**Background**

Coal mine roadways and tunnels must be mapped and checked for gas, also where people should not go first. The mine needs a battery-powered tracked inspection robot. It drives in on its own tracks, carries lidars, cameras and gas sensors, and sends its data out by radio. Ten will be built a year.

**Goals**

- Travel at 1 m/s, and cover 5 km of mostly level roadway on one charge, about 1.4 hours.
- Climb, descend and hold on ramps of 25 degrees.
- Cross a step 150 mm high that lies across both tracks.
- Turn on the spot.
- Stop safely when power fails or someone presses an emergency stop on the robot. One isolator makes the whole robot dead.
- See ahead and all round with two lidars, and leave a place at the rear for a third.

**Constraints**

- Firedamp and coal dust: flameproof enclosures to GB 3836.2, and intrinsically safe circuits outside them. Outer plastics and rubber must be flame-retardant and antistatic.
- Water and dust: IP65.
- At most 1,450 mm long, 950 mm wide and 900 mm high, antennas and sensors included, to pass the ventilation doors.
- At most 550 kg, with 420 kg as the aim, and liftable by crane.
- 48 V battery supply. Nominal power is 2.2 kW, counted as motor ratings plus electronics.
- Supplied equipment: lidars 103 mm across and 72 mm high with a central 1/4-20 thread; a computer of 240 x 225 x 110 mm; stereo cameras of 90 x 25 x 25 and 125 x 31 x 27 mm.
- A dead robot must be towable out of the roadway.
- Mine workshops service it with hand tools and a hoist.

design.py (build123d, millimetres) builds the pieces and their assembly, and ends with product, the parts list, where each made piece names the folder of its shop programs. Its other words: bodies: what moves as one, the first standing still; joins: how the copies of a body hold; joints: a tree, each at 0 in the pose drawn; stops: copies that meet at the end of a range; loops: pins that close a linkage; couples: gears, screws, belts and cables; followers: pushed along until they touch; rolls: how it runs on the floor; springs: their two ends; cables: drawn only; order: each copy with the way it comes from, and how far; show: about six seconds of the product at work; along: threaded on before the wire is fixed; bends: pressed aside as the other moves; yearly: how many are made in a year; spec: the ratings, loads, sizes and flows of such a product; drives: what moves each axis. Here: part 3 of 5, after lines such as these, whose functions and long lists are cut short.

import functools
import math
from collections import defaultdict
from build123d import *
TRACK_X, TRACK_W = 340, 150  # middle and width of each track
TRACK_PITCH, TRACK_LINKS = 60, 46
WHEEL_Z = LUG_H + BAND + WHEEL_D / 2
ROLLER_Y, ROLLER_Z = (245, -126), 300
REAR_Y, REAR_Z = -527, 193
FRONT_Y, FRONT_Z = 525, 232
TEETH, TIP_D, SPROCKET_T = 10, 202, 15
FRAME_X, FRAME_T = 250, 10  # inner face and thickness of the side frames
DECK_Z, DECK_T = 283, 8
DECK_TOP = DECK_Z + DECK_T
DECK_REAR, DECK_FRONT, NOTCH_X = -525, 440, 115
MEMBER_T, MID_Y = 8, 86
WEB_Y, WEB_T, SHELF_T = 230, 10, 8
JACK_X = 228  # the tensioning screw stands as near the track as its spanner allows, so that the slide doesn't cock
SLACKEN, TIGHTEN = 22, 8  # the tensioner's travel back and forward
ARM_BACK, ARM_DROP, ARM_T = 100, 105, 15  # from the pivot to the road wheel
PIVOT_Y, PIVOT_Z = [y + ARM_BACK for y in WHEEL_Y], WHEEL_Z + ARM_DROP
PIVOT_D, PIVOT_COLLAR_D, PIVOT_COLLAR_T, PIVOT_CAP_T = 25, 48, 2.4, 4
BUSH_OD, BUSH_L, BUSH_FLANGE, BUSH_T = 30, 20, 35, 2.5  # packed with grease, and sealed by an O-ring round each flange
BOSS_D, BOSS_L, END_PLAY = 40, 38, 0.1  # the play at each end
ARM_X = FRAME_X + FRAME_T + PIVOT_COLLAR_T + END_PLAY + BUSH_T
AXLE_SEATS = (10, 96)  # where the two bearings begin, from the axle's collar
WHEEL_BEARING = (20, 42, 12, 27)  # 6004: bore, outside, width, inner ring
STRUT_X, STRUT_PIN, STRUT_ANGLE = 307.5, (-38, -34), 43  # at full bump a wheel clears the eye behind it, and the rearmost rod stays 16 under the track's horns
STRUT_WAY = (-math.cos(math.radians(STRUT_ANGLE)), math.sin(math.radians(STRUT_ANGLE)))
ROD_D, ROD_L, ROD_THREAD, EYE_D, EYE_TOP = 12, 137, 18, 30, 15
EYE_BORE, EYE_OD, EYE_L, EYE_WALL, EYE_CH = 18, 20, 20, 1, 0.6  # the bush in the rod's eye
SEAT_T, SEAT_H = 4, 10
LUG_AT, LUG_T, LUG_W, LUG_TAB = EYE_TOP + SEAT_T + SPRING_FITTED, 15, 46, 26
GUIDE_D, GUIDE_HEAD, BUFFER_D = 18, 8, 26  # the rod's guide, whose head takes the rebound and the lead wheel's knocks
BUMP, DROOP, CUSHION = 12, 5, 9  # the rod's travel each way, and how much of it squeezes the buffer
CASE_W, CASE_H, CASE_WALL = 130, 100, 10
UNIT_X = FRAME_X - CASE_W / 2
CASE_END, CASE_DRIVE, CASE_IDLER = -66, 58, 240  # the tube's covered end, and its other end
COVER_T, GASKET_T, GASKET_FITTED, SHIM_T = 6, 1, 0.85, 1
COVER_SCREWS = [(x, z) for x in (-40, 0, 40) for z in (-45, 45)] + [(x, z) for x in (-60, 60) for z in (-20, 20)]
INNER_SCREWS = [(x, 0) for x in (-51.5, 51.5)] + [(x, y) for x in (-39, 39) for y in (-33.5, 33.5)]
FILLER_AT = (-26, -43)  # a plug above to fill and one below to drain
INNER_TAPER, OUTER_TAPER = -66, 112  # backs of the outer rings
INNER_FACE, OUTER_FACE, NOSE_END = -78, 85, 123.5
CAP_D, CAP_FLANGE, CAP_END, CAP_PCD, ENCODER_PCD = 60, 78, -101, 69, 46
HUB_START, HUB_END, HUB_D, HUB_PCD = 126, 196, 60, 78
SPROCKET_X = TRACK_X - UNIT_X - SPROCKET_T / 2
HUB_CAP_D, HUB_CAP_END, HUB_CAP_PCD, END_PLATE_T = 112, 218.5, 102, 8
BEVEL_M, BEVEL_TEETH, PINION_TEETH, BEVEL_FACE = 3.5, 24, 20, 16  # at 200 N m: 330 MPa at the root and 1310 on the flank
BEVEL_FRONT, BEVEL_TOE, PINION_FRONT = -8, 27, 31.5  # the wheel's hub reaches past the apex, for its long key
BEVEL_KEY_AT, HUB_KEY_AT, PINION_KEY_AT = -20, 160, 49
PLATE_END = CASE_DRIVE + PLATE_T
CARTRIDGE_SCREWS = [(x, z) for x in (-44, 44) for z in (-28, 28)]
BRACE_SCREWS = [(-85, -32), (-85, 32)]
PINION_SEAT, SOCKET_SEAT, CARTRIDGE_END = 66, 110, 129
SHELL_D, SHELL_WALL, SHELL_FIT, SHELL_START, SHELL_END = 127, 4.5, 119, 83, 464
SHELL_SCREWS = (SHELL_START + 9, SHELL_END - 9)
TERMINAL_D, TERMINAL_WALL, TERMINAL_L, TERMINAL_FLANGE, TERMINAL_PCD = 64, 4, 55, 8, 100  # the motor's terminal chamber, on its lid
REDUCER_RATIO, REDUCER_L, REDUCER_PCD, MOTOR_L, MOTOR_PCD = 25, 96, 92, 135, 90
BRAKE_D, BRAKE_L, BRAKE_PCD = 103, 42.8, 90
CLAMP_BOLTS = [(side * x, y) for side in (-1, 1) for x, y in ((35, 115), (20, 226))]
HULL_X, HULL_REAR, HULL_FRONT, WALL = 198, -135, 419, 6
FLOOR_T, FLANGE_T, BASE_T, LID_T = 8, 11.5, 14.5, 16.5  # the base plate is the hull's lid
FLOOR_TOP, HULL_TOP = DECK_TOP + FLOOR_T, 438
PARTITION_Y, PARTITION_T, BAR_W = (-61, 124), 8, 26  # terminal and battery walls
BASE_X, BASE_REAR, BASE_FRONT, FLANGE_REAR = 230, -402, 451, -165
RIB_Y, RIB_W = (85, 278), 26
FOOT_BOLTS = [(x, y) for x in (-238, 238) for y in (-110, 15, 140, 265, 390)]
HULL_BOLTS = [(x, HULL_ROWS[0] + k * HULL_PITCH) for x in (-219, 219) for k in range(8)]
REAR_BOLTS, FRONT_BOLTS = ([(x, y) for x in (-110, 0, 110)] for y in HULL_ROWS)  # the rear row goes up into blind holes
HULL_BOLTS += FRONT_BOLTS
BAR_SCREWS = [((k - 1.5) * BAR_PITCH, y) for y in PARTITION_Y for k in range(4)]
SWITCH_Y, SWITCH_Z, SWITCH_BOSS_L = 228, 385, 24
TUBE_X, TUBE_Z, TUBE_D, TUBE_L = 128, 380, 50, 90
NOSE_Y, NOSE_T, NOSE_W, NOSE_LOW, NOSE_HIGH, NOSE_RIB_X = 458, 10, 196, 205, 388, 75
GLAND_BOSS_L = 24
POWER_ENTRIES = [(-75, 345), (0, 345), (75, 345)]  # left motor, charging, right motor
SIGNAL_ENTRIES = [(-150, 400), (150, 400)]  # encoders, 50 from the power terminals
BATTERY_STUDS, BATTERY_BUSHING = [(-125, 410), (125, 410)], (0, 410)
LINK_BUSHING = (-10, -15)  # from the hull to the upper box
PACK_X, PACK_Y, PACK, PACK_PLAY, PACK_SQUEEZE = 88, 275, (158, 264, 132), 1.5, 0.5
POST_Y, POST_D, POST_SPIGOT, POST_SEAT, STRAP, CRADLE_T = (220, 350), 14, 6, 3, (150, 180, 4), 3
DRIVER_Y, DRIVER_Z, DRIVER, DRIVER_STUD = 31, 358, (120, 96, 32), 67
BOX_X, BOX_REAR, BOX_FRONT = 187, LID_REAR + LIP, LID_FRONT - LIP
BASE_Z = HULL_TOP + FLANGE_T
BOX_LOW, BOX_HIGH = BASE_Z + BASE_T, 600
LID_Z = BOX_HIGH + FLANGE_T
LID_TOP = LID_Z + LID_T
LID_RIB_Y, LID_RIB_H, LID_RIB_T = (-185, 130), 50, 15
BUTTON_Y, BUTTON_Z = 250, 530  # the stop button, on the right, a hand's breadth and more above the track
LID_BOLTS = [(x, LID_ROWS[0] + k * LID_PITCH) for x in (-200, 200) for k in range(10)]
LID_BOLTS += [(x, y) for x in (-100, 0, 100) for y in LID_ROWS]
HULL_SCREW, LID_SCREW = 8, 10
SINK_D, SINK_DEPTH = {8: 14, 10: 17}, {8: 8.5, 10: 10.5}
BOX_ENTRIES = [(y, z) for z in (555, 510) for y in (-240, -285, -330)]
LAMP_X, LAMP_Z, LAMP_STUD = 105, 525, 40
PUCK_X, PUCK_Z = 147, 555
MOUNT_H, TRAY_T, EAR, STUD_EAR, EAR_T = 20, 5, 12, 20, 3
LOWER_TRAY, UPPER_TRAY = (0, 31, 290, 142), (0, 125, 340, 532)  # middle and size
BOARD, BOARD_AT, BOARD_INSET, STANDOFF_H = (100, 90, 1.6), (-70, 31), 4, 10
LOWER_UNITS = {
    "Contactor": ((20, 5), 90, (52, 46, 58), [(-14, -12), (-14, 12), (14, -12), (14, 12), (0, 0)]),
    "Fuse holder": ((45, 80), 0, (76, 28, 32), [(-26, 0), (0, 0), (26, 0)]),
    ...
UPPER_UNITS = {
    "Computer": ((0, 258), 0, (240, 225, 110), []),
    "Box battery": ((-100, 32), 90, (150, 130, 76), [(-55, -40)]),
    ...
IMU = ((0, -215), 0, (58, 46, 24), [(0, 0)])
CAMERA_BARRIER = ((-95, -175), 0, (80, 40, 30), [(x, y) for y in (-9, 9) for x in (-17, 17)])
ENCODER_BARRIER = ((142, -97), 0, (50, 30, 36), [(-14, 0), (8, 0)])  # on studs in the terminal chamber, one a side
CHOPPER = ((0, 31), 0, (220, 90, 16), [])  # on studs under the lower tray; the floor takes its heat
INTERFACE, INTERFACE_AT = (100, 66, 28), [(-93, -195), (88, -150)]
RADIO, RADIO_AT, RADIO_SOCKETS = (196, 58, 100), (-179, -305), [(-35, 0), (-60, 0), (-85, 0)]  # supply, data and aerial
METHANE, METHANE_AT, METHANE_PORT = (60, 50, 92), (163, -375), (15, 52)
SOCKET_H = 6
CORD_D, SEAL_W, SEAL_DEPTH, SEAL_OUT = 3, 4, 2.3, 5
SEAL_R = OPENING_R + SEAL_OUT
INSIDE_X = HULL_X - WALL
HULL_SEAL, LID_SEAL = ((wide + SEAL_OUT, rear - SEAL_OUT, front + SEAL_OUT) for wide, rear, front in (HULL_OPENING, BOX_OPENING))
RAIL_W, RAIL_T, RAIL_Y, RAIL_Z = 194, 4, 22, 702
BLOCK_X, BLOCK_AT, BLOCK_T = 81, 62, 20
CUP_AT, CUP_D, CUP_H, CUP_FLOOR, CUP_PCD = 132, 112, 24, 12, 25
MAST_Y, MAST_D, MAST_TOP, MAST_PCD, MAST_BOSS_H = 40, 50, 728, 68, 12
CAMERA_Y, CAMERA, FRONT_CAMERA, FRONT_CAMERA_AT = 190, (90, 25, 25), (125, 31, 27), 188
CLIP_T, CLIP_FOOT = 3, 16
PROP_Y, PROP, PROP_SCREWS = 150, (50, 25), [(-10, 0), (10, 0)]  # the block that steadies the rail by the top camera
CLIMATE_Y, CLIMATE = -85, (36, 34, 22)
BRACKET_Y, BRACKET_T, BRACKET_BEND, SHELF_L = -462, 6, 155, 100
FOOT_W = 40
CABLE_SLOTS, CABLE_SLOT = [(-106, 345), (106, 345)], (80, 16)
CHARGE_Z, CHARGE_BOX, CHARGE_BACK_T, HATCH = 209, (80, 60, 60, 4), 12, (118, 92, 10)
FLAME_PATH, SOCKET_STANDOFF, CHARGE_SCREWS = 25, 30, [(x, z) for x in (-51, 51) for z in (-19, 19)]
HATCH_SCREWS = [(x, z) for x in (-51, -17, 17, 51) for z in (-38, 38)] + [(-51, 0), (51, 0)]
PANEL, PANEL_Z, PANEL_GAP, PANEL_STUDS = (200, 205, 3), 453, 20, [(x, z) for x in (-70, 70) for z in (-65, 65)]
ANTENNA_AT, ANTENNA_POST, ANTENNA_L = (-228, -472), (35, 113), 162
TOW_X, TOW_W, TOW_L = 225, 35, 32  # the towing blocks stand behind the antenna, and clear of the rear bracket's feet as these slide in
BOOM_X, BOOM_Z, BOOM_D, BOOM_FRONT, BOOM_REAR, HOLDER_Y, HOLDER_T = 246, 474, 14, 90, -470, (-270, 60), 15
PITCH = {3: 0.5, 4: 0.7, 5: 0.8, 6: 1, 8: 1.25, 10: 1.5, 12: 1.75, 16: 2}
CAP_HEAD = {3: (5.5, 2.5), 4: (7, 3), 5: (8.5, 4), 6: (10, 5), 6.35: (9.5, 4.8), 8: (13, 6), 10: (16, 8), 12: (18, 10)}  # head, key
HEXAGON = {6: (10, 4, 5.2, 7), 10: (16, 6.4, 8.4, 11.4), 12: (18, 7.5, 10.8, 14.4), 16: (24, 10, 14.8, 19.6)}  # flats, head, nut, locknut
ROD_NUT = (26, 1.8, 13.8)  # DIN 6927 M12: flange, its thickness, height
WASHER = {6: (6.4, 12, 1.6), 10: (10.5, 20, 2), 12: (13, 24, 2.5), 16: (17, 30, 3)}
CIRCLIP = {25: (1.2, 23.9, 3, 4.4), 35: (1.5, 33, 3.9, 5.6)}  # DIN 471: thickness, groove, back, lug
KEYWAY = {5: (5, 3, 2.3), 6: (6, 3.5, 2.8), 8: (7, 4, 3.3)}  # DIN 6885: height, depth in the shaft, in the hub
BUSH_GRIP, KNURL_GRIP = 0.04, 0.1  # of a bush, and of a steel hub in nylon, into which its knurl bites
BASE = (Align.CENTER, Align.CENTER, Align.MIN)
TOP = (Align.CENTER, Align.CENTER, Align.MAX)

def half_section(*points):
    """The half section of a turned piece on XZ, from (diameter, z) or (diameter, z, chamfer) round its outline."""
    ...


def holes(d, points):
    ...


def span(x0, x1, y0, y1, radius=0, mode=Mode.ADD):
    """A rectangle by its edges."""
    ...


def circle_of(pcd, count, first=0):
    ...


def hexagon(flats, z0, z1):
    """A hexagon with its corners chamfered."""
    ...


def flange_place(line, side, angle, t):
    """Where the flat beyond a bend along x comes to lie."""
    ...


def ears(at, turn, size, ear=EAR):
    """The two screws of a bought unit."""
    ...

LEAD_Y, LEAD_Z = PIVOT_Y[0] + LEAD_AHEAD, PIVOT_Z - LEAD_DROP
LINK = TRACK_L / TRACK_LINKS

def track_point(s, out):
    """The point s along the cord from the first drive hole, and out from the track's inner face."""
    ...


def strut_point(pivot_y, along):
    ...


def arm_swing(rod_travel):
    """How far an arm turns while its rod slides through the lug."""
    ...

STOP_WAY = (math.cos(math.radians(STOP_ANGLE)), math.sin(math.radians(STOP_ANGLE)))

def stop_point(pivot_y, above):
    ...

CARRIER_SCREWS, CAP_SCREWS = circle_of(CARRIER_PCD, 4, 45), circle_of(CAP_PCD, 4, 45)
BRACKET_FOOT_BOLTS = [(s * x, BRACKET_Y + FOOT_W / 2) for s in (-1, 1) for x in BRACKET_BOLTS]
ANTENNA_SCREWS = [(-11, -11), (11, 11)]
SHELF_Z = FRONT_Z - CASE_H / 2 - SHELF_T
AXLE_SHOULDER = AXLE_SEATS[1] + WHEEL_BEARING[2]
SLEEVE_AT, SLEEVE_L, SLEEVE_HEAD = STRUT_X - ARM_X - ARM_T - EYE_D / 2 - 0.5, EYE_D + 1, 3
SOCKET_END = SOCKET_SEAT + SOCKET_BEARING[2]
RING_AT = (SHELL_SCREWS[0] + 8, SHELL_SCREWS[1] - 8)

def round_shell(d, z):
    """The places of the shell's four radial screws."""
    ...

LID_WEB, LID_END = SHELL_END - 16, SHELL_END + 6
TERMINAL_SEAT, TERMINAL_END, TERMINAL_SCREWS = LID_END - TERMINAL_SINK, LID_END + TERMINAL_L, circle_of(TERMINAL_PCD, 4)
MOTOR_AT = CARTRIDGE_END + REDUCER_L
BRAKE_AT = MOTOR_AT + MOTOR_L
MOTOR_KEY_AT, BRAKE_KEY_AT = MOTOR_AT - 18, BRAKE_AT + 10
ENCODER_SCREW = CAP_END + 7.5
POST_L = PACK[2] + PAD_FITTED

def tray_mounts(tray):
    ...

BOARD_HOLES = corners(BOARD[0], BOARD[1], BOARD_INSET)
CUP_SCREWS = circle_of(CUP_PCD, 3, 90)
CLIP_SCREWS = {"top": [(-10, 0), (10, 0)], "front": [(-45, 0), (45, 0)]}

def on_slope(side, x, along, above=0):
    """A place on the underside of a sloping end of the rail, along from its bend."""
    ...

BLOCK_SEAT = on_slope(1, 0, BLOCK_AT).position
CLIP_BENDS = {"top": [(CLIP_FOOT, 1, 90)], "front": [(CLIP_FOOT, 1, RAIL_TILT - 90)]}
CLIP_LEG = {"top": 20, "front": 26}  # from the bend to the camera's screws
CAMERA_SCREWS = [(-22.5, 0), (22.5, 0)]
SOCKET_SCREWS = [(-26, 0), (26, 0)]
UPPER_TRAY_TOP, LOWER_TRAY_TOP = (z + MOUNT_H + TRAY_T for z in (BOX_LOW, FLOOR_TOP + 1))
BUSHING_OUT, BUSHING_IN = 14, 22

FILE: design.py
def make_probe_head():
    with BuildPart() as head:
        revolve(half_section((0, 86), (44, 86), (44, 146, 1.5), (0, 146)), Axis.Z)
        with Locations((0, 0, 146)), Locations((0, 0), *circle_of(32, 12), *circle_of(17, 6)):
            Cylinder(1.5, 6, align=TOP, mode=Mode.SUBTRACT)  # gas inlets
    return head.part


# ======== Standard parts


def cap_screw(d, length):
    head, key = CAP_HEAD[d]
    with BuildPart() as screw:
        revolve(half_section((0, -length), (d, -length, 0.6), (d, 0), (head, 0), (head, d, 0.08 * d), (0, d)), Axis.Z)
        with BuildSketch(Plane.XY.offset(d)):
            RegularPolygon(key / 2, 6, major_radius=False)
        extrude(amount=-0.55 * d, mode=Mode.SUBTRACT)
    return screw.part


def set_screw(d, length):
    with BuildPart() as screw:
        revolve(half_section((0, -length), (d, -length, 0.6), (d, 0), (0, 0)), Axis.Z)
        with BuildSketch():
            RegularPolygon(d / 4, 6, major_radius=False)
        extrude(amount=-0.6 * d, mode=Mode.SUBTRACT)
    return screw.part


def hex_bolt(d, length):
    with BuildPart() as bolt:
        add(hexagon(HEXAGON[d][0], 0, HEXAGON[d][1]))
        revolve(half_section((0, -length), (d, -length, 0.6), (d, 0), (0, 0)), Axis.Z)
    return bolt.part


def nut(d, locking=False):
    flats, _, high, with_insert = HEXAGON[d]
    with BuildPart() as part:
        add(hexagon(flats, 0, high))
        if locking:
            revolve(half_section((0, high), (0.94 * flats, high), (0.8 * flats, with_insert), (0, with_insert)), Axis.Z)
        Hole(d / 2)
    return part.part


def make_rod_nut():
    flange, thick, high = ROD_NUT
    with BuildPart() as part:
        add(hexagon(HEXAGON[12][0], 0, high))
        revolve(half_section((0, 0), (flange, 0), (flange, thick), (HEXAGON[12][0] - 1, 2 * thick), (0, 2 * thick)), Axis.Z)
        Hole(ROD_D / 2)
    return part.part


def washer(bore, outside, thick):
    with BuildPart() as part:
        Cylinder(outside / 2, thick, align=BASE)
        Hole(bore / 2)
    return part.part


def circlip(d):
    thick, groove, back, lug = CIRCLIP[d]
    with BuildPart() as ring:
        with BuildSketch():
            with Locations((0, 0.2 * back)):
                Circle(groove / 2 + 0.8 * back)
            span(-1.4 * lug, 1.4 * lug, -groove / 2 - 0.85 * lug, -0.3 * groove, 0.3 * lug)
            Circle(groove / 2, mode=Mode.SUBTRACT)
            span(-0.45 * lug, 0.45 * lug, -groove, 0, mode=Mode.SUBTRACT)
            holes(0.45 * lug, [(x * 0.92 * lug, -groove / 2 - 0.35 * lug) for x in (-1, 1)])
        extrude(amount=thick)
    return ring.part


def parallel_key(width, length):
    with BuildPart() as key:
        with BuildSketch():
            SlotOverall(length, width)
        extrude(amount=KEYWAY[width][0])
    return key.part


def inner_ring(bore, outside, wide, race):
    return washer(bore, race, wide)


def outer_ring(bore, outside, wide, race):
    with BuildPart() as ring:
        revolve(half_section((race + 0.1, 0.4), (outside - 4, 0.4), (outside - 4, 0), (outside, 0, 0.3), (outside, wide, 0.3), (outside - 4, wide), (outside - 4, wide - 0.4), (race + 0.1, wide - 0.4)), Axis.Z)
    return ring.part


RACE_ANGLE, ROLLER_LEAN = 13.86, 11.93


def taper_cup(bore, outside, wide, cone, cup, roller, count, apex):
    race = lambda z: 2 * (0.04 + (z + apex) * math.tan(math.radians(RACE_ANGLE)))
    with BuildPart() as ring:
        revolve(half_section((race(0), 0), (outside, 0, 0.8), (outside, cup), (race(cup), cup)), Axis.Z)
    return ring.part


def taper_cone(bore, outside, wide, cone, cup, roller, count, apex):
    half = math.radians(RACE_ANGLE - ROLLER_LEAN)
    race = lambda z: 2 * (0.1 + (z + apex) * math.tan(math.radians(ROLLER_LEAN) - half))
    low, high, long = wide - 0.87 * cone, wide - 0.19 * cone, 0.68 * cone
    middle = (apex + (low + high) / 2) / math.cos(math.radians(ROLLER_LEAN))
    with BuildPart() as ring:
        revolve(half_section((bore, wide - cone), (race(low) + 0.25 * roller, wide - cone), (race(low) + 0.25 * roller, low), (race(low), low), (race(high), high),
                             (race(high) + 0.7 * roller, high), (race(high) + 0.7 * roller, wide), (bore, wide, 0.8)), Axis.Z)
        with Locations(*[Rot(0, 0, 360 * k / count) * Pos(0, 0, -apex) * Rot(0, ROLLER_LEAN, 0) * Pos(0, 0, middle) for k in range(count)]):
            Cone((middle - long / 2) * math.tan(half), (middle + long / 2) * math.tan(half), long)
    return ring.part


def shaft_seal(d, outside, wide=7):
    with BuildPart() as seal:
        revolve(half_section((d + 3, 0), (outside, 0, 0.5), (outside, wide, 0.5), (outside - 3, wide), (outside - 3, 2), (d + 4.4, 2), (d + 4.4, wide - 0.5), (d + 3, wide - 0.5), (d, 0.72 * wide), (d + 3, 2)), Axis.Z)
    return seal.part


def o_ring(bore, cord):
    with BuildPart() as ring:
        Torus((bore + cord) / 2, cord / 2)
    return ring.part

def cord_seal(wide, rear, front):
    with BuildPart() as cord:
        with BuildSketch(mode=Mode.PRIVATE) as loop:
            span(-wide, wide, rear, front, SEAL_R)
        with BuildSketch(Plane((wide, 0, 0), z_dir=(0, 1, 0))):
            Circle(CORD_D / 2)
        sweep(path=loop.face().outer_wire())
    return cord.part


def make_hull_seal():
    return cord_seal(*HULL_SEAL)


def make_lid_seal():
    return cord_seal(*LID_SEAL)


def make_arm_bush():
    with BuildPart() as bush:
        revolve(half_section((PIVOT_D, BUSH_T - BUSH_L, 0.6), (BUSH_OD + BUSH_GRIP, BUSH_T - BUSH_L, 0.6), (BUSH_OD + BUSH_GRIP, 0), (BUSH_FLANGE, 0), (BUSH_FLANGE, BUSH_T), (PIVOT_D, BUSH_T, 0.6)), Axis.Z)
    return bush.part


def weld_stud(length):
    with BuildPart() as part:
        revolve(half_section((0, 0), (7.5, 0), (7.5, 1), (6, 1), (6, length, 0.6), (0, length)), Axis.Z)
    return part.part


def make_panel_standoff():
    with BuildPart() as standoff:
        add(hexagon(10, 0, PANEL_GAP))
        Hole(3)
    return standoff.part


def stud_standoff(d, flats, high):
    with BuildPart() as standoff:
        add(hexagon(flats, 0, high))
        Cylinder(d / 2, 6, align=TOP)
        with Locations((0, 0, high)):
            Cylinder(d / 2, 7, align=TOP, mode=Mode.SUBTRACT)
    return standoff.part


# ======== Putting it together: every copy's place, its body, its joins and its step

PLACES, BODIES, JOINS = defaultdict(list), defaultdict(list, frame=[]), []
JOINTS, STOPS, LOOPS, COUPLES, FOLLOWERS, SPRINGS, BENDS, DRIVES = ([] for _ in range(8))
SIDES = {1: "right", -1: "left"}
UP, DOWN, ROLLING = (0, 0, 1), (0, 0, -1), (-1, 0, 0)
FLIP = Rot(180, 0, 0)


def at(origin, z, x=(1, 0, 0)):
    return Location(Plane(origin, x_dir=x, z_dir=z))


def outboard(side, x, y, z):
    return at((side * x, y, z), (side, 0, 0), (0, 1, 0))


def lengthwise(side, x, thick):
    """An upright plate along y, with its inner face at x."""
    return at((x if side > 0 else -x - thick, 0, 0), (1, 0, 0), (0, 1, 0))


def crosswise(front):
    """An upright plate along x, with its front face at that y."""
    return at((0, front, 0), (0, -1, 0))


def pattern(place, points, z=0, turn=Location()):
    return [place * Pos(x, y, z) * turn for x, y in points]


def turned(place, way):
    return tuple(round(v, 5) for v in (place * Pos(way)).position - place.position)


def copy_of(piece, place, body):
    PLACES[piece].append(place)
    BODIES[body].append(f"{piece}-{len(PLACES[piece])}")
    return BODIES[body][-1]


def join(how, first, *others):
    JOINS.extend([first, other, how] for other in others)


def hinge(name, on, place, axis=ROLLING, **more):
    """A joint that moves the body of the same name."""
    JOINTS.append({"name": name, "type": "hinge", "on": on, "moves": name, "at": tuple(place.position), "axis": axis, **more})


class Bench:
    """A group that is built aside. Each piece comes along its own z, unless a way or a path in its own axes is given."""

    def __init__(self, name, body="frame"):
        self.name, self.body, self.steps = name, body, []

    def step(self, names, place, way, travel, path=None):
        move = {"path": [turned(place, leg) for leg in path]} if path else {"from": turned(place, way), "travel": travel}
        self.steps.append({"put": names, **(move if self.steps else {})})

    def fit(self, piece, place, way=UP, travel=60, path=None, body=None, **joins):
        name = copy_of(piece, place, body or self.body)
        self.step([name], place, way, travel, path)
        for how, others in joins.items():
            join(how, name, *([others] if isinstance(others, str) else others))
        return name

    def several(self, piece, places, way=UP, travel=30, path=None, body=None, **joins):
        names = [copy_of(piece, place, body or self.body) for place in places]
        self.step(names, places[0], way, travel, path)
        for how, other in joins.items():
            join(how, other, *names)
        return names

    def screws(self, size, places, body=None):
        return self.several(f"Screw {size}", places, travel=int(size.partition("x")[2]) + 2, body=body)

    def unit(self, parts, place, way=UP, travel=60):
        """The parts of one bought unit, each with its body."""
        names = [copy_of(piece, place, body or self.body) for piece, body in parts.items()]
        self.step(names, place, way, travel)
        return names

    def take(self, group, place=Location(), way=UP, travel=150, path=None):
        self.steps.append({"group": group.name, "steps": group.steps})
        self.step([f"@{group.name}"], place, way, travel, path)

    def on_ears(self, piece, place, size, travel=130, screw="M5x8"):
        name = self.fit(piece, place, travel=travel)
        self.screws(screw, pattern(place, ears((0, 0), 0, size), EAR_T))
        return name


def weld_chassis(robot):
    deck = robot.fit("Deck", Pos(0, 0, DECK_Z))
    robot.several("Tow block", [at((side * TOW_X, DECK_REAR, DECK_TOP + TOW_W / 2), (0, -1, 0)) for side in SIDES], way=(0, 1, 0), weld=deck)
    members = [robot.fit(piece, crosswise(front), way=(0, -1, 0), weld=deck)
               for piece, front in (("Rear member", REAR_Y + PLATE_END + MEMBER_T), ("Mid member", MID_Y + MEMBER_T), ("Tension web", WEB_Y + WEB_T))]
    robot.several("Weld nut", [at((side * JACK_X, WEB_Y + WEB_T, FRONT_Z), (0, 1, 0)) for side in SIDES], weld=members[-1])
    members.append(robot.fit("Tension shelf", Pos(0, 0, SHELF_Z), way=DOWN, weld=members[-1]))
    lugs = {}
    for side in SIDES:
        frame = robot.fit("Side frame", lengthwise(side, FRAME_X, FRAME_T), way=(0, 0, side), weld=[deck, *members])
        places = [at((side * (FRAME_X + FRAME_T), *strut_point(y, LUG_AT)), (0, *STRUT_WAY), (side, 0, 0)) for y in PIVOT_Y]
        springs = robot.several("Spring lug", places, way=(1, 0, 0), weld=frame)
        places = [at((side * (FRAME_X + FRAME_T), *stop_point(y, 0)), (0, *STOP_WAY), (side, 0, 0)) for y in PIVOT_Y]
        lugs[side] = list(zip(springs, robot.several("Arm stop", places, way=(1, 0, 0), weld=frame)))
        robot.several("Pivot pin", [outboard(side, FRAME_X + FRAME_T, y, PIVOT_Z) for y in PIVOT_Y], weld=frame)
        robot.several("Wheel axle", [outboard(side, FRAME_X + FRAME_T, y, ROLLER_Z) for y in ROLLER_Y], weld=frame)
    return members[-1], lugs


def fit_wheel(robot, piece, name, place, carrier):
    """A nylon wheel on its steel hub or cups, and on its axle, which the carrier body holds."""
    bench = Bench(name, name)
    wheel = bench.fit(piece, place)
    if piece == "Upper roller":
        hubs = 2 * [bench.fit("Roller hub", place, DOWN, 50, press=wheel)]
    else:
        hubs = [bench.fit("Bearing cup", end, travel=30, press=wheel) for end in (place * Pos(0, 0, AXLE_SEATS[0]) * FLIP, place * Pos(0, 0, AXLE_SHOULDER))]
    for hub, seat, way in zip(hubs, AXLE_SEATS, (DOWN, UP)):
        if way == UP:
            bench.fit("Wheel spacer", place * Pos(0, 0, AXLE_SEATS[0] + WHEEL_BEARING[2]), travel=110, body=carrier)
        ring, _ = bench.unit({"Wheel bearing outer ring": name, "Wheel bearing inner ring": carrier}, place * Pos(0, 0, seat), way, 30)
        join("press", hub, ring)
    robot.take(bench, place)
    robot.fit("Washer M12", place * Pos(0, 0, AXLE_SHOULDER), travel=25, body=carrier)
    robot.fit("Locknut M12", place * Pos(0, 0, AXLE_SHOULDER + WASHER[12][2]), travel=25, body=carrier)
    hinge(name, carrier, place)
    return name, wheel


def fit_arm(robot, side, number, y, lug, block):
    """A swing arm with its strut; gives the places of its axles."""
    arm, rod = f"{SIDES[side]} arm {number}", f"{SIDES[side]} rod {number}"
    pivot, face = outboard(side, ARM_X, y, PIVOT_Z), ARM_X + ARM_T
    bench = Bench(arm, arm)
    plate = bench.fit("Front arm" if number == 1 else "Swing arm", Pos(0, y, PIVOT_Z) * lengthwise(side, ARM_X, ARM_T))
    boss = bench.fit("Arm boss", pivot, weld=plate)
    axles = [outboard(side, face, y - ARM_BACK, WHEEL_Z)] + [outboard(side, face, LEAD_Y, LEAD_Z)] * (number == 1)
    bench.several("Wheel axle", axles, travel=20, weld=plate)
    for place in (pivot * FLIP, pivot * Pos(0, 0, BOSS_L)):
        bench.fit("Arm bush", place, travel=25, press=boss)
        bench.fit("Pivot ring", place * Pos(0, 0, (BUSH_T + END_PLAY) / 2), travel=10)
    robot.take(bench, pivot, travel=90)
    shoulder = pivot * Pos(0, 0, BOSS_L + BUSH_T + END_PLAY)
    robot.fit("Pivot cap", shoulder, travel=30)
    robot.fit("Locknut M16", shoulder * Pos(0, 0, PIVOT_CAP_T), travel=30)

    eye, pin = at((side * STRUT_X, *strut_point(y, 0)), (0, *STRUT_WAY), (side, 0, 0)), outboard(side, face, *strut_point(y, 0))
    strut, along = Bench(rod, rod), lambda distance: eye * Pos(0, 0, distance)
    stem = strut.fit("Spring rod", eye)
    strut.fit("Eye bush", eye * at((-EYE_L / 2, 0, 0), (1, 0, 0), UP), travel=30, press=stem)
    strut.fit("Spring seat", along(EYE_TOP), travel=ROD_L)
    bumper = strut.fit("Bump stop", along(EYE_TOP + SEAT_H), travel=ROD_L, press=stem)
    spring = strut.fit("Spring", along(EYE_TOP + SEAT_T), travel=ROD_L)
    robot.take(strut, eye, path=[(0, 0, LUG_AT - ROD_L - 1), (140, 0, 0)])
    guide = robot.fit("Rod guide", along(LUG_AT + LUG_T), travel=50, press=lug)
    robot.fit("Strut spacer", pin, path=[(0, -side * 70, 0)], body=arm)
    robot.fit("Strut sleeve", pin * Pos(0, 0, SLEEVE_AT), body=arm)
    robot.screws("M12x60", [pin * Pos(0, 0, SLEEVE_AT + SLEEVE_L + SLEEVE_HEAD)], arm)
    stop = robot.fit("Rod nut", along(LUG_AT + LUG_T + GUIDE_HEAD + DROOP), travel=22, body=rod)

    swing = [arm_swing(-DROOP), arm_swing(BUMP)]
    hinge(arm, "frame", pivot, range=swing)
    hinge(rod, arm, eye, range=[-20, 20])
    LOOPS.append({"between": [rod, "frame"], "type": "slot", "at": tuple(along(LUG_AT + LUG_T / 2).position), "axis": ROLLING, "along": (0, *STRUT_WAY)})
    STOPS.extend({"joint": arm, "at": angle, "between": pair} for angle, pair in zip(swing, ([stop, guide], [plate, block])))
    BENDS.append([bumper, lug])
    SPRINGS.append({"copy": spring, "from": [rod, tuple(along(EYE_TOP + SEAT_T).position)], "to": ["frame", tuple(along(LUG_AT).position)]})
    return arm, axles


def fit_key(bench, size, line, d, middle):
    """A parallel key in its seat on the +x side of a shaft."""
    return bench.fit(f"Key {size}", line * at((d / 2 - KEYWAY[int(size[0])][1], 0, middle), (1, 0, 0), UP), travel=10)


def fit_cover(bench, unit, y):
    face = unit * at((0, y, 0), (0, y, 0))
    bench.fit("Cover gasket", face)
    cover = bench.fit("End cover", face * Pos(0, 0, GASKET_FITTED))
    bench.screws("M5x16", pattern(face, COVER_SCREWS, GASKET_FITTED + COVER_T))
    return cover


def fit_output_shaft(bench, line, spun, body, driven):
    """The shaft with its bevel wheel or spacer, and the inner bearing."""
    shaft = Bench(f"{body} shaft", body)
    journal = shaft.fit("Output shaft", spun)
    if driven:
        fit_key(shaft, "8x7x50", spun, 30, BEVEL_KEY_AT)
    gear = shaft.fit("Bevel wheel", spun * FLIP, travel=110, press=journal) if driven else shaft.fit("Gear spacer", spun, DOWN, 110)
    shaft.fit("Inner taper cone", spun * Pos(0, 0, INNER_TAPER), DOWN, press=journal)
    bench.take(shaft, line, DOWN, 280)
    bench.fit("Outer taper cone", spun * Pos(0, 0, OUTER_TAPER) * FLIP, DOWN, 110, body=body, press=journal)
    bench.fit("Inner shim", line * Pos(0, 0, -CASE_W / 2 - SHIM_T), DOWN)
    inner = Bench(f"{body} inner carrier", bench.body)
    carrier = inner.fit("Inner carrier", line)
    inner.fit("Inner taper cup", line * Pos(0, 0, INNER_TAPER), press=carrier)
    inner.fit("Stub seal", line * Pos(0, 0, INNER_FACE + 0.5), DOWN, press=carrier)
    bench.take(inner, line, DOWN, 60)
    bench.screws("M6x25", pattern(line, INNER_SCREWS, INNER_FACE, FLIP))
    return gear


def fit_sprocket(bench, line, spun, body):
    """The outer bearing, hub and sprocket. With its six screws out, a sprocket turns on its hub, and a dead robot can be towed against its closed brakes."""
    bench.fit("Outer shim", line * Pos(0, 0, CASE_W / 2 + FRAME_T), travel=140)
    outer = Bench(f"{body} outer carrier", bench.body)
    carrier = outer.fit("Outer carrier", line)
    outer.fit("Outer taper cup", line * Pos(0, 0, OUTER_TAPER) * FLIP, press=carrier)
    outer.fit("Shaft seal", line * Pos(0, 0, NOSE_END - 0.5) * FLIP, DOWN, press=carrier)
    bench.take(outer, line)
    bench.screws("M8x30", pattern(line, CARRIER_SCREWS, OUTER_FACE))
    fixed, bench.body = bench.body, body
    fit_key(bench, "8x7x50", spun, 30, HUB_KEY_AT)
    bench.fit("Sprocket hub", spun, travel=80)
    sprocket = bench.fit("Sprocket", spun * Pos(0, 0, SPROCKET_X))
    bench.screws("M8x25", pattern(spun, circle_of(HUB_PCD, 6), SPROCKET_X + SPROCKET_T))
    bench.fit("End plate", spun)
    bench.fit("Bolt M16x35", spun * Pos(0, 0, HUB_END + END_PLATE_T), travel=40)
    bench.body = fixed
    return sprocket


def fit_motor(bench, line, pinion_body, rotor_body):
    """Reducer, motor and brake on the cartridge, the flameproof shell over them, and the terminal chamber on its lid."""
    _, carrier, sun = bench.unit({"Reducer housing": "frame", "Reducer carrier": pinion_body, "Reducer sun": rotor_body}, line)
    bench.screws("M6x16", pattern(line, circle_of(REDUCER_PCD, 4), CARTRIDGE_END + 8))
    motor = Bench(f"{rotor_body} with stator", rotor_body)
    parts = motor.unit({"Motor stator": "frame", "Motor rotor": rotor_body}, line)
    fit_key(motor, "6x6x28", line, 19, MOTOR_KEY_AT)
    fit_key(motor, "5x5x16", line, 14, BRAKE_KEY_AT)
    bench.take(motor, line)
    for x, y in circle_of(MOTOR_PCD, 4, 45):  # put in from the side, between the motor's two flanges
        bench.fit("Screw M5x16", line * Pos(x, y, MOTOR_AT + 8), path=[(0, 0, 18), (x, y, 0)])
    for turn in (0, 180):
        bench.fit("Motor saddle", line * Rot(0, 0, turn), (-1, 0, 0), glue=parts[0])
    bench.unit({"Brake body": "frame", "Brake disc": rotor_body}, line)
    bench.screws("M5x50", pattern(line, circle_of(BRAKE_PCD, 3, 90), BRAKE_AT + BRAKE_L))
    bench.fit("Motor shell", line, travel=340)
    lid = Bench(f"{rotor_body} lid")
    lid.fit("Motor lid", line)
    lid.fit("Shell ring", line * Pos(0, 0, RING_AT[1]), DOWN)
    lid.fit("Wall terminal", line * Pos(0, 0, TERMINAL_SEAT))
    bench.take(lid, line)
    for place in round_shell(SHELL_D, SHELL_SCREWS[0]) + round_shell(SHELL_D, SHELL_SCREWS[1]):
        bench.screws("M6x14", [line * place])
    bench.fit("Terminal ring", line * Pos(0, 0, LID_END - SEAL_DEPTH + CORD_D / 2), travel=20)
    bench.fit("Terminal cap", line)
    bench.screws("M6x16", pattern(line, TERMINAL_SCREWS, LID_END + TERMINAL_FLANGE))
    bench.fit("Gland M25", line * Pos(0, 0, TERMINAL_END))
    return parts, [sun, carrier]


ACROSS, ALONG = at((0, 0, 0), (1, 0, 0), (0, 1, 0)), at((0, 0, 0), (0, 1, 0))
DRIVE_AT = {side: Pos(side * UNIT_X, REAR_Y, REAR_Z) * Rot(0, 90 - 90 * side, 0) for side in SIDES}


def fit_drive(robot, side):
    """A gear housing with its motor. At the sprocket: 3.2 N m x 30 at 85% rated, and 2.5 times that at peak.

    
    At rating the shell sheds 230 W at about 60 K over the air, and the driver turns the current down by the winding's thermistor."""
    track, pinion_body, rotor_body = (f"{SIDES[side]} {part}" for part in ("track", "pinion", "rotor"))
    unit = DRIVE_AT[side]
    across, along = unit * ACROSS, unit * ALONG
    bench = Bench(f"{SIDES[side]} drive")
    case = bench.fit("Gear housing", unit)
    bench.fit("Motor plate", along * Pos(0, 0, CASE_DRIVE), weld=case)
    for face in (unit, unit * Rot(0, 180, 0) * Pos(-2 * FILLER_AT[0], 0)):
        bench.fit("Set screw M10x10", face * Pos(*FILLER_AT, CASE_H / 2), travel=12)

    flame = Bench(f"{pinion_body} cartridge", pinion_body)
    flame.fit("Flame cartridge", along, body="frame")
    shaft = flame.fit("Pinion shaft", along, travel=110)
    for bearing, seat, way in (("Pinion bearing", PINION_SEAT, DOWN), ("Socket bearing", SOCKET_SEAT, UP)):
        join("press", shaft, flame.unit({f"{bearing} outer ring": "frame", f"{bearing} inner ring": pinion_body}, along * Pos(0, 0, seat), way)[1])
    flame.fit("Circlip 35", along * Pos(0, 0, SOCKET_END), travel=10)
    for turn in (0, 180):
        fit_key(flame, "8x7x32", along * Rot(0, 0, turn), 25, PINION_KEY_AT)
    pinion = flame.fit("Bevel pinion", along, DOWN, press=shaft)
    flame.fit("Circlip 25", along * Pos(0, 0, PINION_FRONT - CIRCLIP[25][0]), DOWN, 10)
    flame.fit("Shell ring", along * Pos(0, 0, RING_AT[0]), body="frame")
    bench.fit("Pinion shim", along * Pos(0, 0, PLATE_END))
    bench.take(flame, along)
    bench.screws("M8x25", pattern(along, CARTRIDGE_SCREWS, CASE_DRIVE, FLIP))

    wheel = fit_output_shaft(bench, across, across, track, True)
    fit_cover(bench, unit, CASE_END)
    cap = across * Rot(0, 0, 90 + 90 * side)  # the lead points up
    bench.unit({"Encoder body": "frame", "Encoder hub": track}, cap, DOWN, 30)
    bench.fit("Set screw M3x6", cap * at((12, 0, ENCODER_SCREW), (1, 0, 0), UP), travel=10, body=track)
    bench.screws("M3x6", pattern(across, circle_of(ENCODER_PCD, 2), INNER_FACE - 1, FLIP))
    bench.fit("Encoder cap", cap, DOWN)
    bench.screws("M4x10", pattern(cap, CAP_SCREWS, INNER_FACE - 4, FLIP))
    motor, reducer = fit_motor(bench, along, pinion_body, rotor_body)

    robot.take(bench, along, DOWN, 580 + TERMINAL_L)
    robot.screws("M10x25", pattern(along, BRACE_SCREWS, PLATE_END + MEMBER_T))
    sprocket = fit_sprocket(robot, across, across, track)
    hinge(track, "frame", unit)
    hinge(pinion_body, "frame", unit, (0, 1, 0))
    hinge(rotor_body, "frame", unit, (0, 1, 0))
    COUPLES.append({"follows": pinion_body, "drive": track, "ratio": -side * BEVEL_TEETH / PINION_TEETH, "between": [pinion, wheel]})
    COUPLES.append({"follows": rotor_body, "drive": pinion_body, "ratio": REDUCER_RATIO, "between": reducer, "unit": True})
    DRIVES.append({"joint": track, "by": motor, "rated": 80, "peak": 200, "speed": 600, "brake": True})
    return sprocket


def front_spin():
    """The angle at which the front sprocket's teeth stand in the track's holes."""
    y, z = max((track_point(k * LINK, 0) for k in range(TRACK_LINKS)), key=lambda point: point[0])
    return math.degrees(math.atan2(z - FRONT_Z, y - FRONT_Y))


def fit_idler(robot, side, shelf):
    """The front wheel in its sliding housing, with the jack screw and the clamping bolts."""
    slide, wheel, jack = (f"{SIDES[side]} {part}" for part in ("tensioner", "front wheel", "jack screw"))
    unit = Pos(side * UNIT_X, FRONT_Y, FRONT_Z) * (FLIP if side > 0 else Rot(0, 0, 180))
    across = unit * ACROSS
    spun = across * Rot(0, 0, side * front_spin())
    bench = Bench(f"{SIDES[side]} idler", slide)
    clamps = [(side * UNIT_X + x, FRONT_Y - y) for x, y in CLAMP_BOLTS]
    bench.fit("Idler housing", unit)
    bench.several("Set screw M10x10", pattern(Location(), clamps, FRONT_Z + CASE_H / 2), travel=12)
    fit_output_shaft(bench, across, spun, wheel, False)
    bench.fit("Idler cap", across, DOWN)
    bench.screws("M4x10", pattern(across, CAP_SCREWS, INNER_FACE - 4, FLIP))
    fit_cover(bench, unit, CASE_END)
    cover = fit_cover(bench, unit, CASE_IDLER)
    bench.fit("Carrier spacer", across * Pos(0, 0, CASE_W / 2), travel=140)
    sprocket = fit_sprocket(bench, across, spun, wheel)
    bench.fit("Hub cap", spun, body=wheel, travel=70)
    bench.screws("M5x70", pattern(spun, circle_of(HUB_CAP_PCD, 6, 30), HUB_CAP_END), wheel)

    tip = FRONT_Y - CASE_IDLER - GASKET_FITTED - COVER_T
    screw = Bench(jack, jack)
    bolt = screw.fit("Bolt M16x80", at((side * JACK_X, tip - 80, FRONT_Z), (0, -1, 0)))
    screw.fit("Nut M16", at((side * JACK_X, WEB_Y, FRONT_Z), (0, -1, 0)), DOWN, 70, body="frame")
    robot.take(screw, way=(0, -1, 0), travel=55)
    robot.take(bench, way=(0, 1, 0), travel=260)
    washers = robot.several("Washer M10", pattern(Location(), clamps, SHELF_Z, FLIP), body=slide)
    robot.several("Bolt M10x20", pattern(Location(), clamps, SHELF_Z - WASHER[10][2], FLIP), body=slide)
    turns = 360 / PITCH[16]
    JOINTS.append({"name": jack, "type": "screw", "on": "frame", "moves": jack, "at": (side * JACK_X, WEB_Y, FRONT_Z), "axis": (0, 1, 0), "pitch": PITCH[16],
                   "range": [-SLACKEN * turns, TIGHTEN * turns]})
    JOINTS.append({"name": slide, "type": "slide", "on": "frame", "moves": slide, "at": tuple(unit.position), "axis": (0, 1, 0), "range": [-SLACKEN, TIGHTEN], "holds_by": [washers[0], shelf]})
    FOLLOWERS.append({"joint": slide, "between": [cover, bolt], "toward": -1})  # the track's pull keeps it on the screw
    hinge(wheel, slide, unit)
    return wheel, sprocket


def fit_running_gear(robot, side, shelf, lugs):
    sprocket, name = fit_drive(robot, side), SIDES[side]
    arms = [fit_arm(robot, side, k + 1, y, *on_frame) for k, (y, on_frame) in enumerate(zip(PIVOT_Y, lugs))]
    idlers = [fit_idler(robot, side, shelf)]
    for k, (arm, axles) in enumerate(arms):
        idlers += [fit_wheel(robot, piece, wheel, axle, arm) for piece, wheel, axle in zip(("Road wheel", "Lead wheel"), (f"{name} road wheel {k + 1}", f"{name} lead wheel"), axles)]
    for k, y in enumerate(ROLLER_Y):
        axle = outboard(side, FRAME_X + FRAME_T, y, ROLLER_Z)
        idlers.append(fit_wheel(robot, "Upper roller", f"{name} roller {k + 1}", axle, "frame"))
    track = copy_of("Track", Pos(side * TRACK_X, 0, 0), "frame")
    robot.steps.append({"put": [track], "in_place": "wound"})  # an endless band, laid on with the tensioner back and the upper rollers off
    COUPLES.extend({"follows": joint, "drive": f"{name} track", "between": [wheel, sprocket], "belt": track} for joint, wheel in idlers)


def fit_tray(bench, piece, size, top, units):
    """A tray with its units, built aside."""
    group = Bench(piece.lower())
    group.fit(piece, Pos(0, 0, top - TRAY_T))
    for name, (middle, turn, box, _) in units.items():
        group.on_ears(name, Pos(*middle, top) * Rot(0, 0, turn), box)
    if units is LOWER_UNITS:
        board = Pos(*BOARD_AT, top)
        group.several("Board standoff", pattern(board, BOARD_HOLES))
        group.fit("Controller board", board * Pos(0, 0, STANDOFF_H))
        group.screws("M3x6", pattern(board, BOARD_HOLES, STANDOFF_H + BOARD[2]))
    bench.several("Rubber mount" if units is LOWER_UNITS else "Stud mount", pattern(Location(), tray_mounts(size), top - TRAY_T - MOUNT_H))
    bench.take(group, travel=180)
    bench.screws("M6x12", pattern(Location(), tray_mounts(size), top))


DRIVER_AT = {side: at((side * INSIDE_X, DRIVER_Y, DRIVER_Z), (-side, 0, 0), (0, -side, 0)) for side in SIDES}
DRIVER_STUDS = [(-DRIVER_STUD, 0), (DRIVER_STUD, 0)]
BARRIER_AT = {side: Pos(side * ENCODER_BARRIER[0][0], ENCODER_BARRIER[0][1], FLOOR_TOP) * Rot(0, 0, 90 - 90 * side) for side in SIDES}
FLOOR_UNITS = [("Brake chopper", Pos(*CHOPPER[0], FLOOR_TOP), CHOPPER[2]), *[("Encoder barrier", place, ENCODER_BARRIER[2]) for place in BARRIER_AT.values()]]
TERMINAL_FACE, BATTERY_FACE = PARTITION_Y[0] - PARTITION_T / 2, PARTITION_Y[1] + PARTITION_T / 2


def fit_hull(robot):
    hull, upright = Bench("hull"), {"way": (0, 1, 0), "travel": 150}
    floor = hull.fit("Hull floor", Pos(0, 0, DECK_TOP))
    hull.several("Weld stud M6x10", pattern(Location(), tray_mounts(LOWER_TRAY), FLOOR_TOP), weld=floor)
    hull.several("Weld stud M6x12", [stud for _, place, size in FLOOR_UNITS for stud in pattern(place, ears((0, 0), 0, size, STUD_EAR))], weld=floor)
    hull.several("Battery post", [Pos(0, y, FLOOR_TOP) for y in POST_Y], weld=floor)
    cradle = hull.fit("Battery cradle", Pos(0, 0, FLOOR_TOP), travel=150, weld=floor)
    sides, ribs = [], []
    for side, name in SIDES.items():
        sides.append(hull.fit(f"Hull {name}", lengthwise(side, INSIDE_X, WALL), **upright, weld=floor))
        hull.several("Weld stud M6x12", pattern(DRIVER_AT[side], DRIVER_STUDS), weld=sides[-1])
        ribs += [hull.fit("Hull rib", at((side * HULL_X, y + side * FLOOR_T / 2, 0), (0, -side, 0), (side, 0, 0)), **upright, weld=[floor, sides[-1]]) for y in RIB_Y]
    hull.fit("Switch boss", outboard(-1, HULL_X, SWITCH_Y, SWITCH_Z), weld=sides[-1])
    hull.fit("Power boss", outboard(1, HULL_X, SWITCH_Y, SWITCH_Z), weld=sides[0])
    rear, terminal, battery, front = (hull.fit(piece, crosswise(face), **upright, weld=[floor, *sides]) for piece, face in (
        ("Hull rear", HULL_REAR + WALL), ("Terminal wall", TERMINAL_FACE + PARTITION_T), ("Battery wall", BATTERY_FACE), ("Hull front", HULL_FRONT)))
    hull.several("Power boss", pattern(crosswise(HULL_REAR), POWER_ENTRIES), weld=rear)
    hull.several("Signal boss", pattern(crosswise(HULL_REAR), SIGNAL_ENTRIES), weld=rear)
    hull.several("Front tube", [at((x, HULL_FRONT, TUBE_Z), (0, 1, 0)) for x in (-TUBE_X, TUBE_X)], weld=front)
    nose_ribs = hull.several("Nose rib", [lengthwise(side, NOSE_RIB_X, FLOOR_T) for side in SIDES], way=(1, 0, 0), weld=front)
    hull.fit("Nose plate", crosswise(NOSE_Y + NOSE_T), DOWN, weld=nose_ribs)
    hull.fit("Hull flange", Pos(0, 0, HULL_TOP), weld=[*sides, *ribs, rear, terminal, battery, front])
    hull.fit("Battery collar", Pos(0, 0, FLOOR_TOP + CRADLE_T), travel=160, glue=cradle)

    terminal_face, battery_face = crosswise(TERMINAL_FACE), crosswise(BATTERY_FACE) * Rot(0, 180, 0)
    for piece, face, entries in (("Wall terminal", terminal_face, POWER_ENTRIES + SIGNAL_ENTRIES), ("Wall terminal", battery_face, [BATTERY_BUSHING]), ("Power terminal", battery_face, BATTERY_STUDS)):
        hull.several(piece, pattern(face, entries), path=[(0, 0, BUSHING_IN + BUSHING_OUT), (0, 130, 0)])
    hull.several("Gland M25", pattern(crosswise(HULL_REAR), POWER_ENTRIES, GLAND_BOSS_L))
    hull.several("Gland M20", pattern(crosswise(HULL_REAR), SIGNAL_ENTRIES, GLAND_BOSS_L))
    hull.fit("Breather", outboard(1, HULL_X + GLAND_BOSS_L, SWITCH_Y, SWITCH_Z), travel=25)
    isolator = outboard(-1, HULL_X + SWITCH_BOSS_L, SWITCH_Y, SWITCH_Z)
    knob = hull.unit({"Isolator body": "frame", "Isolator knob": "isolator"}, isolator)
    hinge("isolator", "frame", isolator, range=[0, 90], holds_by=knob)  # by its own detent
    STOPS.extend({"joint": "isolator", "at": angle, "between": knob} for angle in (0, 90))

    robot.take(hull, travel=220)
    robot.screws("M8x16", pattern(Location(), FOOT_BOLTS, FLOOR_TOP))
    for piece, place, size in FLOOR_UNITS:
        robot.fit(piece, place, travel=170)
        robot.several("Locknut M6", pattern(place, ears((0, 0), 0, size, STUD_EAR), EAR_T), travel=12)
    for side in SIDES:
        robot.fit("Motor driver", DRIVER_AT[side], path=[(0, 0, 14), (0, 160, 0)])
        robot.several("Locknut M6", pattern(DRIVER_AT[side], DRIVER_STUDS, EAR_T), travel=12)
    fit_tray(robot, "Lower tray", LOWER_TRAY, LOWER_TRAY_TOP, LOWER_UNITS)
    robot.several("Battery pack", [Pos(x, PACK_Y, FLOOR_TOP) for x in (-PACK_X, PACK_X)], travel=160)
    robot.fit("Battery pad", Pos(0, 0, FLOOR_TOP + PACK[2]))
    robot.fit("Battery strap", Pos(0, 0, FLOOR_TOP + POST_L))
    robot.screws("M6x16", [Pos(0, y, FLOOR_TOP + POST_L + STRAP[2]) for y in POST_Y])


LAMP_AT = {side: at((side * LAMP_X, BOX_FRONT, LAMP_Z), (0, 1, 0)) for side in SIDES}
LAMP_STUDS = [(-LAMP_STUD, 0), (LAMP_STUD, 0)]

def fit_upper_box(robot):
    box, upright = Bench("upper box"), {"way": (0, 1, 0), "travel": 150}
    base = box.fit("Base plate", Pos(0, 0, BASE_Z))
    sides = [box.fit(f"Box {name}", lengthwise(side, BOX_X - WALL, WALL), **upright, weld=base) for side, name in SIDES.items()]
    rear, front = (box.fit("Box end", crosswise(face), **upright, weld=[base, *sides]) for face in (BOX_REAR + WALL, BOX_FRONT))
    box.several("Weld stud M6x12", [stud for side in SIDES for stud in pattern(LAMP_AT[side], LAMP_STUDS)], weld=front)
    for side, wall in zip(SIDES, sides):
        box.several("Signal boss", [outboard(side, BOX_X, y, z) for y, z in BOX_ENTRIES], weld=wall)
    box.fit("Switch boss", outboard(1, BOX_X, BUTTON_Y, BUTTON_Z), weld=sides[0])
    box.fit("Box flange", Pos(0, 0, BOX_HIGH), weld=[*sides, rear, front])
    for side in SIDES:
        box.several("Gland M20", [outboard(side, BOX_X + GLAND_BOSS_L, y, z) for y, z in BOX_ENTRIES])
    box.fit("Wall terminal", Pos(*LINK_BUSHING, BOX_LOW))
    robot.fit("Hull seal", Pos(0, 0, BASE_Z - SEAL_DEPTH + CORD_D / 2), travel=10)
    robot.take(box, travel=60)
    robot.screws(f"M{HULL_SCREW}x16", pattern(Location(), HULL_BOLTS, BOX_LOW - SINK_DEPTH[HULL_SCREW]))
    robot.screws("M6x20", pattern(Location(), BAR_SCREWS, BOX_LOW))
    robot.several("Washer M6", pattern(Location(), REAR_BOLTS, HULL_TOP, FLIP), travel=10)
    robot.several("Bolt M6x20", pattern(Location(), REAR_BOLTS, HULL_TOP - WASHER[6][2], FLIP), travel=22)
    stop = outboard(1, BOX_X + SWITCH_BOSS_L, BUTTON_Y, BUTTON_Z)
    button = robot.unit({"Stop body": "frame", "Stop head": "stop button"}, stop)
    JOINTS.append({"name": "stop button", "type": "slide", "on": "frame", "moves": "stop button", "at": tuple(stop.position), "axis": (-1, 0, 0), "range": [0, 5], "holds_by": button})  # by its own latch
    STOPS.extend({"joint": "stop button", "at": mm, "between": button} for mm in (0, 5))
    robot.on_ears("Inertial unit", Pos(*IMU[0], BOX_LOW), IMU[2], 160)
    robot.on_ears("Camera barrier", Pos(*CAMERA_BARRIER[0], BOX_LOW), CAMERA_BARRIER[2], 160)
    fit_tray(robot, "Upper tray", UPPER_TRAY, UPPER_TRAY_TOP, UPPER_UNITS)

    lid = Bench("lid")
    plate = lid.fit("Box lid", Pos(0, 0, LID_Z))
    for end in (1, -1):
        y = RAIL_Y + end * (BLOCK_SEAT.Y - RAIL_Y)
        lid.several("Rail block", [at((x - end * BLOCK_T / 2, y, LID_TOP), (end, 0, 0), (0, end, 0)) for x in (-BLOCK_X, BLOCK_X)], way=(0, 1, 0), weld=plate)
    lid.several("Lid rib", [crosswise(y + LID_RIB_T / 2) for y in LID_RIB_Y], way=(0, -1, 0), weld=plate)
    lid.fit("Mast boss", Pos(0, MAST_Y, LID_TOP), weld=plate)
    robot.fit("Lid seal", Pos(0, 0, LID_Z - SEAL_DEPTH + CORD_D / 2), travel=10)
    robot.take(lid)
    robot.screws(f"M{LID_SCREW}x16", pattern(Location(), LID_BOLTS, LID_TOP - SINK_DEPTH[LID_SCREW]))
    for middle in INTERFACE_AT:
        robot.on_ears("Lidar interface", Pos(*middle, LID_TOP) * Rot(0, 0, 90), INTERFACE)
    for side in SIDES:
        robot.unit({"Lamp body": None, "Lamp lens": None}, LAMP_AT[side])
        robot.several("Locknut M6", pattern(LAMP_AT[side], LAMP_STUDS, EAR_T))
    robot.fit("Puck antenna", crosswise(BOX_REAR) * Pos(PUCK_X, PUCK_Z), magnet=rear)


MAST_AT = Pos(0, MAST_Y, LID_TOP) * Rot(0, 0, 180)
CUPS = {"top": MAST_AT * Pos(0, 0, MAST_TOP - LID_TOP), "front": on_slope(1, 0, CUP_AT, RAIL_T) * Rot(0, 0, 180), "rear": on_slope(-1, 0, CUP_AT, RAIL_T)}
CLIPS = {"top": Pos(0, CAMERA_Y, RAIL_Z + RAIL_T), "front": on_slope(1, 0, FRONT_CAMERA_AT, -CLIP_T)}
CLIP_FACES = {kind: CLIPS[kind] * flange_place(*CLIP_BENDS[kind][0], CLIP_T) * Pos(0, CLIP_FOOT + CLIP_LEG[kind]) for kind in CLIPS}
CAMERA_AT = {"top": CLIP_FACES["top"] * FLIP, "front": CLIP_FACES["front"] * Pos(0, 0, CLIP_T)}


def fit_rail(robot):
    rail = Bench("rail")
    rail.fit("Sensor rail", Pos(0, RAIL_Y, RAIL_Z))
    rail.fit("Lidar mast", MAST_AT, travel=90)
    rail.screws("M5x10", pattern(Pos(0, MAST_Y, RAIL_Z), circle_of(MAST_PCD, 4), 0, FLIP))
    rail.fit("Rail prop", Pos(0, PROP_Y, RAIL_Z), DOWN)
    rail.screws("M5x12", pattern(Pos(0, PROP_Y, RAIL_Z), PROP_SCREWS, RAIL_T))
    for kind, cup in CUPS.items():
        rail.fit("Lidar cup", cup)
        rail.screws("M4x10", pattern(cup, CUP_SCREWS, -5 if kind == "top" else -RAIL_T, FLIP))
        if kind != "rear":  # the rear seat stays empty
            case, _, rotor = rail.unit({"Lidar case": None, "Lidar window": None, "Lidar rotor": f"{kind} lidar"}, cup * Pos(0, 0, CUP_FLOOR))
            rail.fit("Lidar screw", cup * FLIP, travel=25)
            hinge(f"{kind} lidar", "frame", cup, turned(cup, UP))
            DRIVES.append({"joint": f"{kind} lidar", "by": [case, rotor], "rated": 0.01, "peak": 0.03, "speed": 7200})  # the unit's own motor
    for kind, clip in CLIPS.items():
        camera = Bench(f"{kind} camera")
        camera.fit(f"{kind.title()} camera clip", clip)
        camera.fit(f"{kind.title()} camera", CAMERA_AT[kind])
        camera.screws("M3x8", pattern(CAMERA_AT[kind], CAMERA_SCREWS, -CLIP_T, FLIP))
        outer = clip * Pos(0, 0, CLIP_T) if kind == "top" else clip * Rot(0, 180, 0)
        rail.take(camera, outer, travel=60)
        rail.screws("M4x8", pattern(outer, CLIP_SCREWS[kind]))
    rail.on_ears("Climate sensor", Pos(0, CLIMATE_Y, RAIL_Z + RAIL_T) * Rot(0, 0, 90), CLIMATE, screw="M4x8")
    robot.take(rail, travel=200)
    for end in (1, -1):
        robot.screws("M6x12", [on_slope(end, x, BLOCK_AT, RAIL_T) for x in (-BLOCK_X, BLOCK_X)])


CHARGE_BACK = crosswise(BRACKET_Y) * Pos(0, CHARGE_Z, BRACKET_T - CHARGE_BOX[2])


def fit_rear_bracket(robot):
    rear, face = Bench("rear bracket"), crosswise(BRACKET_Y)
    bracket = rear.fit("Rear bracket", face)
    rear.several("Bracket foot", [Pos(0, BRACKET_Y + FOOT_W / 2, DECK_TOP) * Rot(0, 0, turn) for turn in (0, 180)], weld=bracket)
    rear.several("Slot grommet", pattern(face, CABLE_SLOTS), snap=bracket)
    charging, mouth = Bench("charging box"), face * Pos(0, CHARGE_Z, BRACKET_T)
    box = charging.fit("Charging box", CHARGE_BACK)
    charging.fit("Charging flange", mouth, weld=box)
    charging.fit("Charging back", CHARGE_BACK * Pos(0, 0, -CHARGE_BACK_T), DOWN, weld=box)
    charging.fit("Gland M25", CHARGE_BACK * Pos(0, 0, -CHARGE_BACK_T) * FLIP)
    charging.several("Socket standoff", pattern(CHARGE_BACK, SOCKET_SCREWS), travel=80)
    charging.fit("Charging socket", CHARGE_BACK * Pos(0, 0, SOCKET_STANDOFF))  # its leads are landed first, and lie in the room behind it
    charging.screws("M4x8", pattern(CHARGE_BACK, SOCKET_SCREWS, SOCKET_STANDOFF + EAR_T))
    rear.take(charging, face, travel=220)
    rear.screws("M6x14", pattern(mouth, CHARGE_SCREWS, -BRACKET_T, FLIP))
    rear.fit("Charging hatch", mouth * Pos(0, 0, FLANGE_T))
    rear.screws("M6x20", pattern(mouth, HATCH_SCREWS, FLANGE_T + HATCH[2]))
    panel, back = Bench("panel"), face * Pos(0, PANEL_Z, BRACKET_T + PANEL_GAP + 1)
    sheet = panel.fit("Rear panel", back)
    panel.several("Weld stud M6x10", pattern(back, PANEL_STUDS, 0, FLIP), weld=sheet)
    panel.several("Panel standoff", pattern(back, PANEL_STUDS, -1, FLIP))
    rear.take(panel, face)
    rear.screws("M6x14", pattern(face * Pos(0, PANEL_Z), PANEL_STUDS, 0, FLIP))
    robot.take(rear, face, travel=200)
    robot.screws("M8x16", pattern(Location(), BRACKET_FOOT_BOLTS, DECK_TOP + BRACKET_T))


def fit_boom(robot):
    screw_z = BASE_Z + BASE_T / 2
    robot.several("Boom holder", [at((BASE_X, y + HOLDER_T / 2, screw_z), (0, -1, 0)) for y in HOLDER_Y], way=(1, 0, 0))
    robot.screws("M6x40", [outboard(1, 2 * BOOM_X - BASE_X, y, screw_z) for y in HOLDER_Y])
    robot.fit("Probe boom", at((BOOM_X, BOOM_REAR, BOOM_Z), (0, 1, 0)), DOWN, BOOM_FRONT - BOOM_REAR)
    robot.several("Set screw M6x10", [Pos(BOOM_X, y, BOOM_Z + BOOM_D / 2 + 10) for y in HOLDER_Y], travel=12)
    robot.unit({"Probe neck": None, "Probe head": None}, at((BOOM_X, BOOM_REAR, BOOM_Z), (0, -1, 0)))


def put_together():
    robot = Bench("robot")
    shelf, lugs = weld_chassis(robot)
    post = Pos(*ANTENNA_AT, DECK_TOP)
    robot.fit("Antenna post", post)
    robot.screws("M5x16", pattern(post, ANTENNA_SCREWS, -DECK_T, FLIP))
    for side in SIDES:
        fit_running_gear(robot, side, shelf, lugs[side])
    fit_hull(robot)
    robot.on_ears("Mesh radio", Pos(*RADIO_AT, DECK_TOP) * Rot(0, 0, 90), RADIO)
    methane = Pos(*METHANE_AT, DECK_TOP) * Rot(0, 0, 90)
    robot.unit({"Methane transmitter": None, "Methane head": None}, methane)
    robot.screws("M5x8", pattern(methane, ears((0, 0), 0, METHANE), EAR_T))
    fit_upper_box(robot)
    fit_rear_bracket(robot)
    fit_rail(robot)
    fit_boom(robot)
    robot.fit("Whip antenna", post * Pos(0, 0, ANTENNA_POST[1]))
    return robot.steps


ORDER = put_together()


CABLES = []
RED, ORANGE, WIRE = "red rubber", "orange rubber", "grey rubber"


def cable(d, *corners, finish="black rubber", bend=5):
    """A cable through its corners, each rounded to so many diameters, or as far as the legs allow."""
    points = [Vector(corner) for corner in corners]
    legs = [b - a for a, b in zip(points, points[1:])]
    ways = [leg.normalized() for leg in legs]
    cuts = [0, *[math.tan(math.radians(a.get_angle(b)) / 2) for a, b in zip(ways, ways[1:])], 0]
    through = [(points[0], ways[0])]
    for k in range(1, len(legs)):
        back = cuts[k] * min(bend * d, legs[k - 1].length / (cuts[k - 1] + cuts[k]), legs[k].length / (cuts[k] + cuts[k + 1]))
        through += [(points[k] - ways[k - 1] * back, ways[k - 1]), (points[k] + ways[k] * back, ways[k])]
    through.append((points[-1], ways[-1]))
    kept = [now for now, after in zip(through, through[1:]) if (now[0] - after[0]).length > 0.5] + through[-1:]
    CABLES.append({"d": d, "finish": finish, "through": [["frame", [round(v, 2) for v in point], [round(v, 4) for v in way]] for point, way in kept]})


def arch(d, start, end, z, finish=WIRE):
    cable(d, start, (*start[:2], z), (*end[:2], z), end, finish=finish)


def point_of(place, *point):
    return tuple((place * Pos(*point)).position)


def sockets(units, top, name):
    middle, turn, size, places = units[name]
    return [point_of(Pos(*middle, top) * Rot(0, 0, turn), x, y, size[2] + SOCKET_H) for x, y in places]
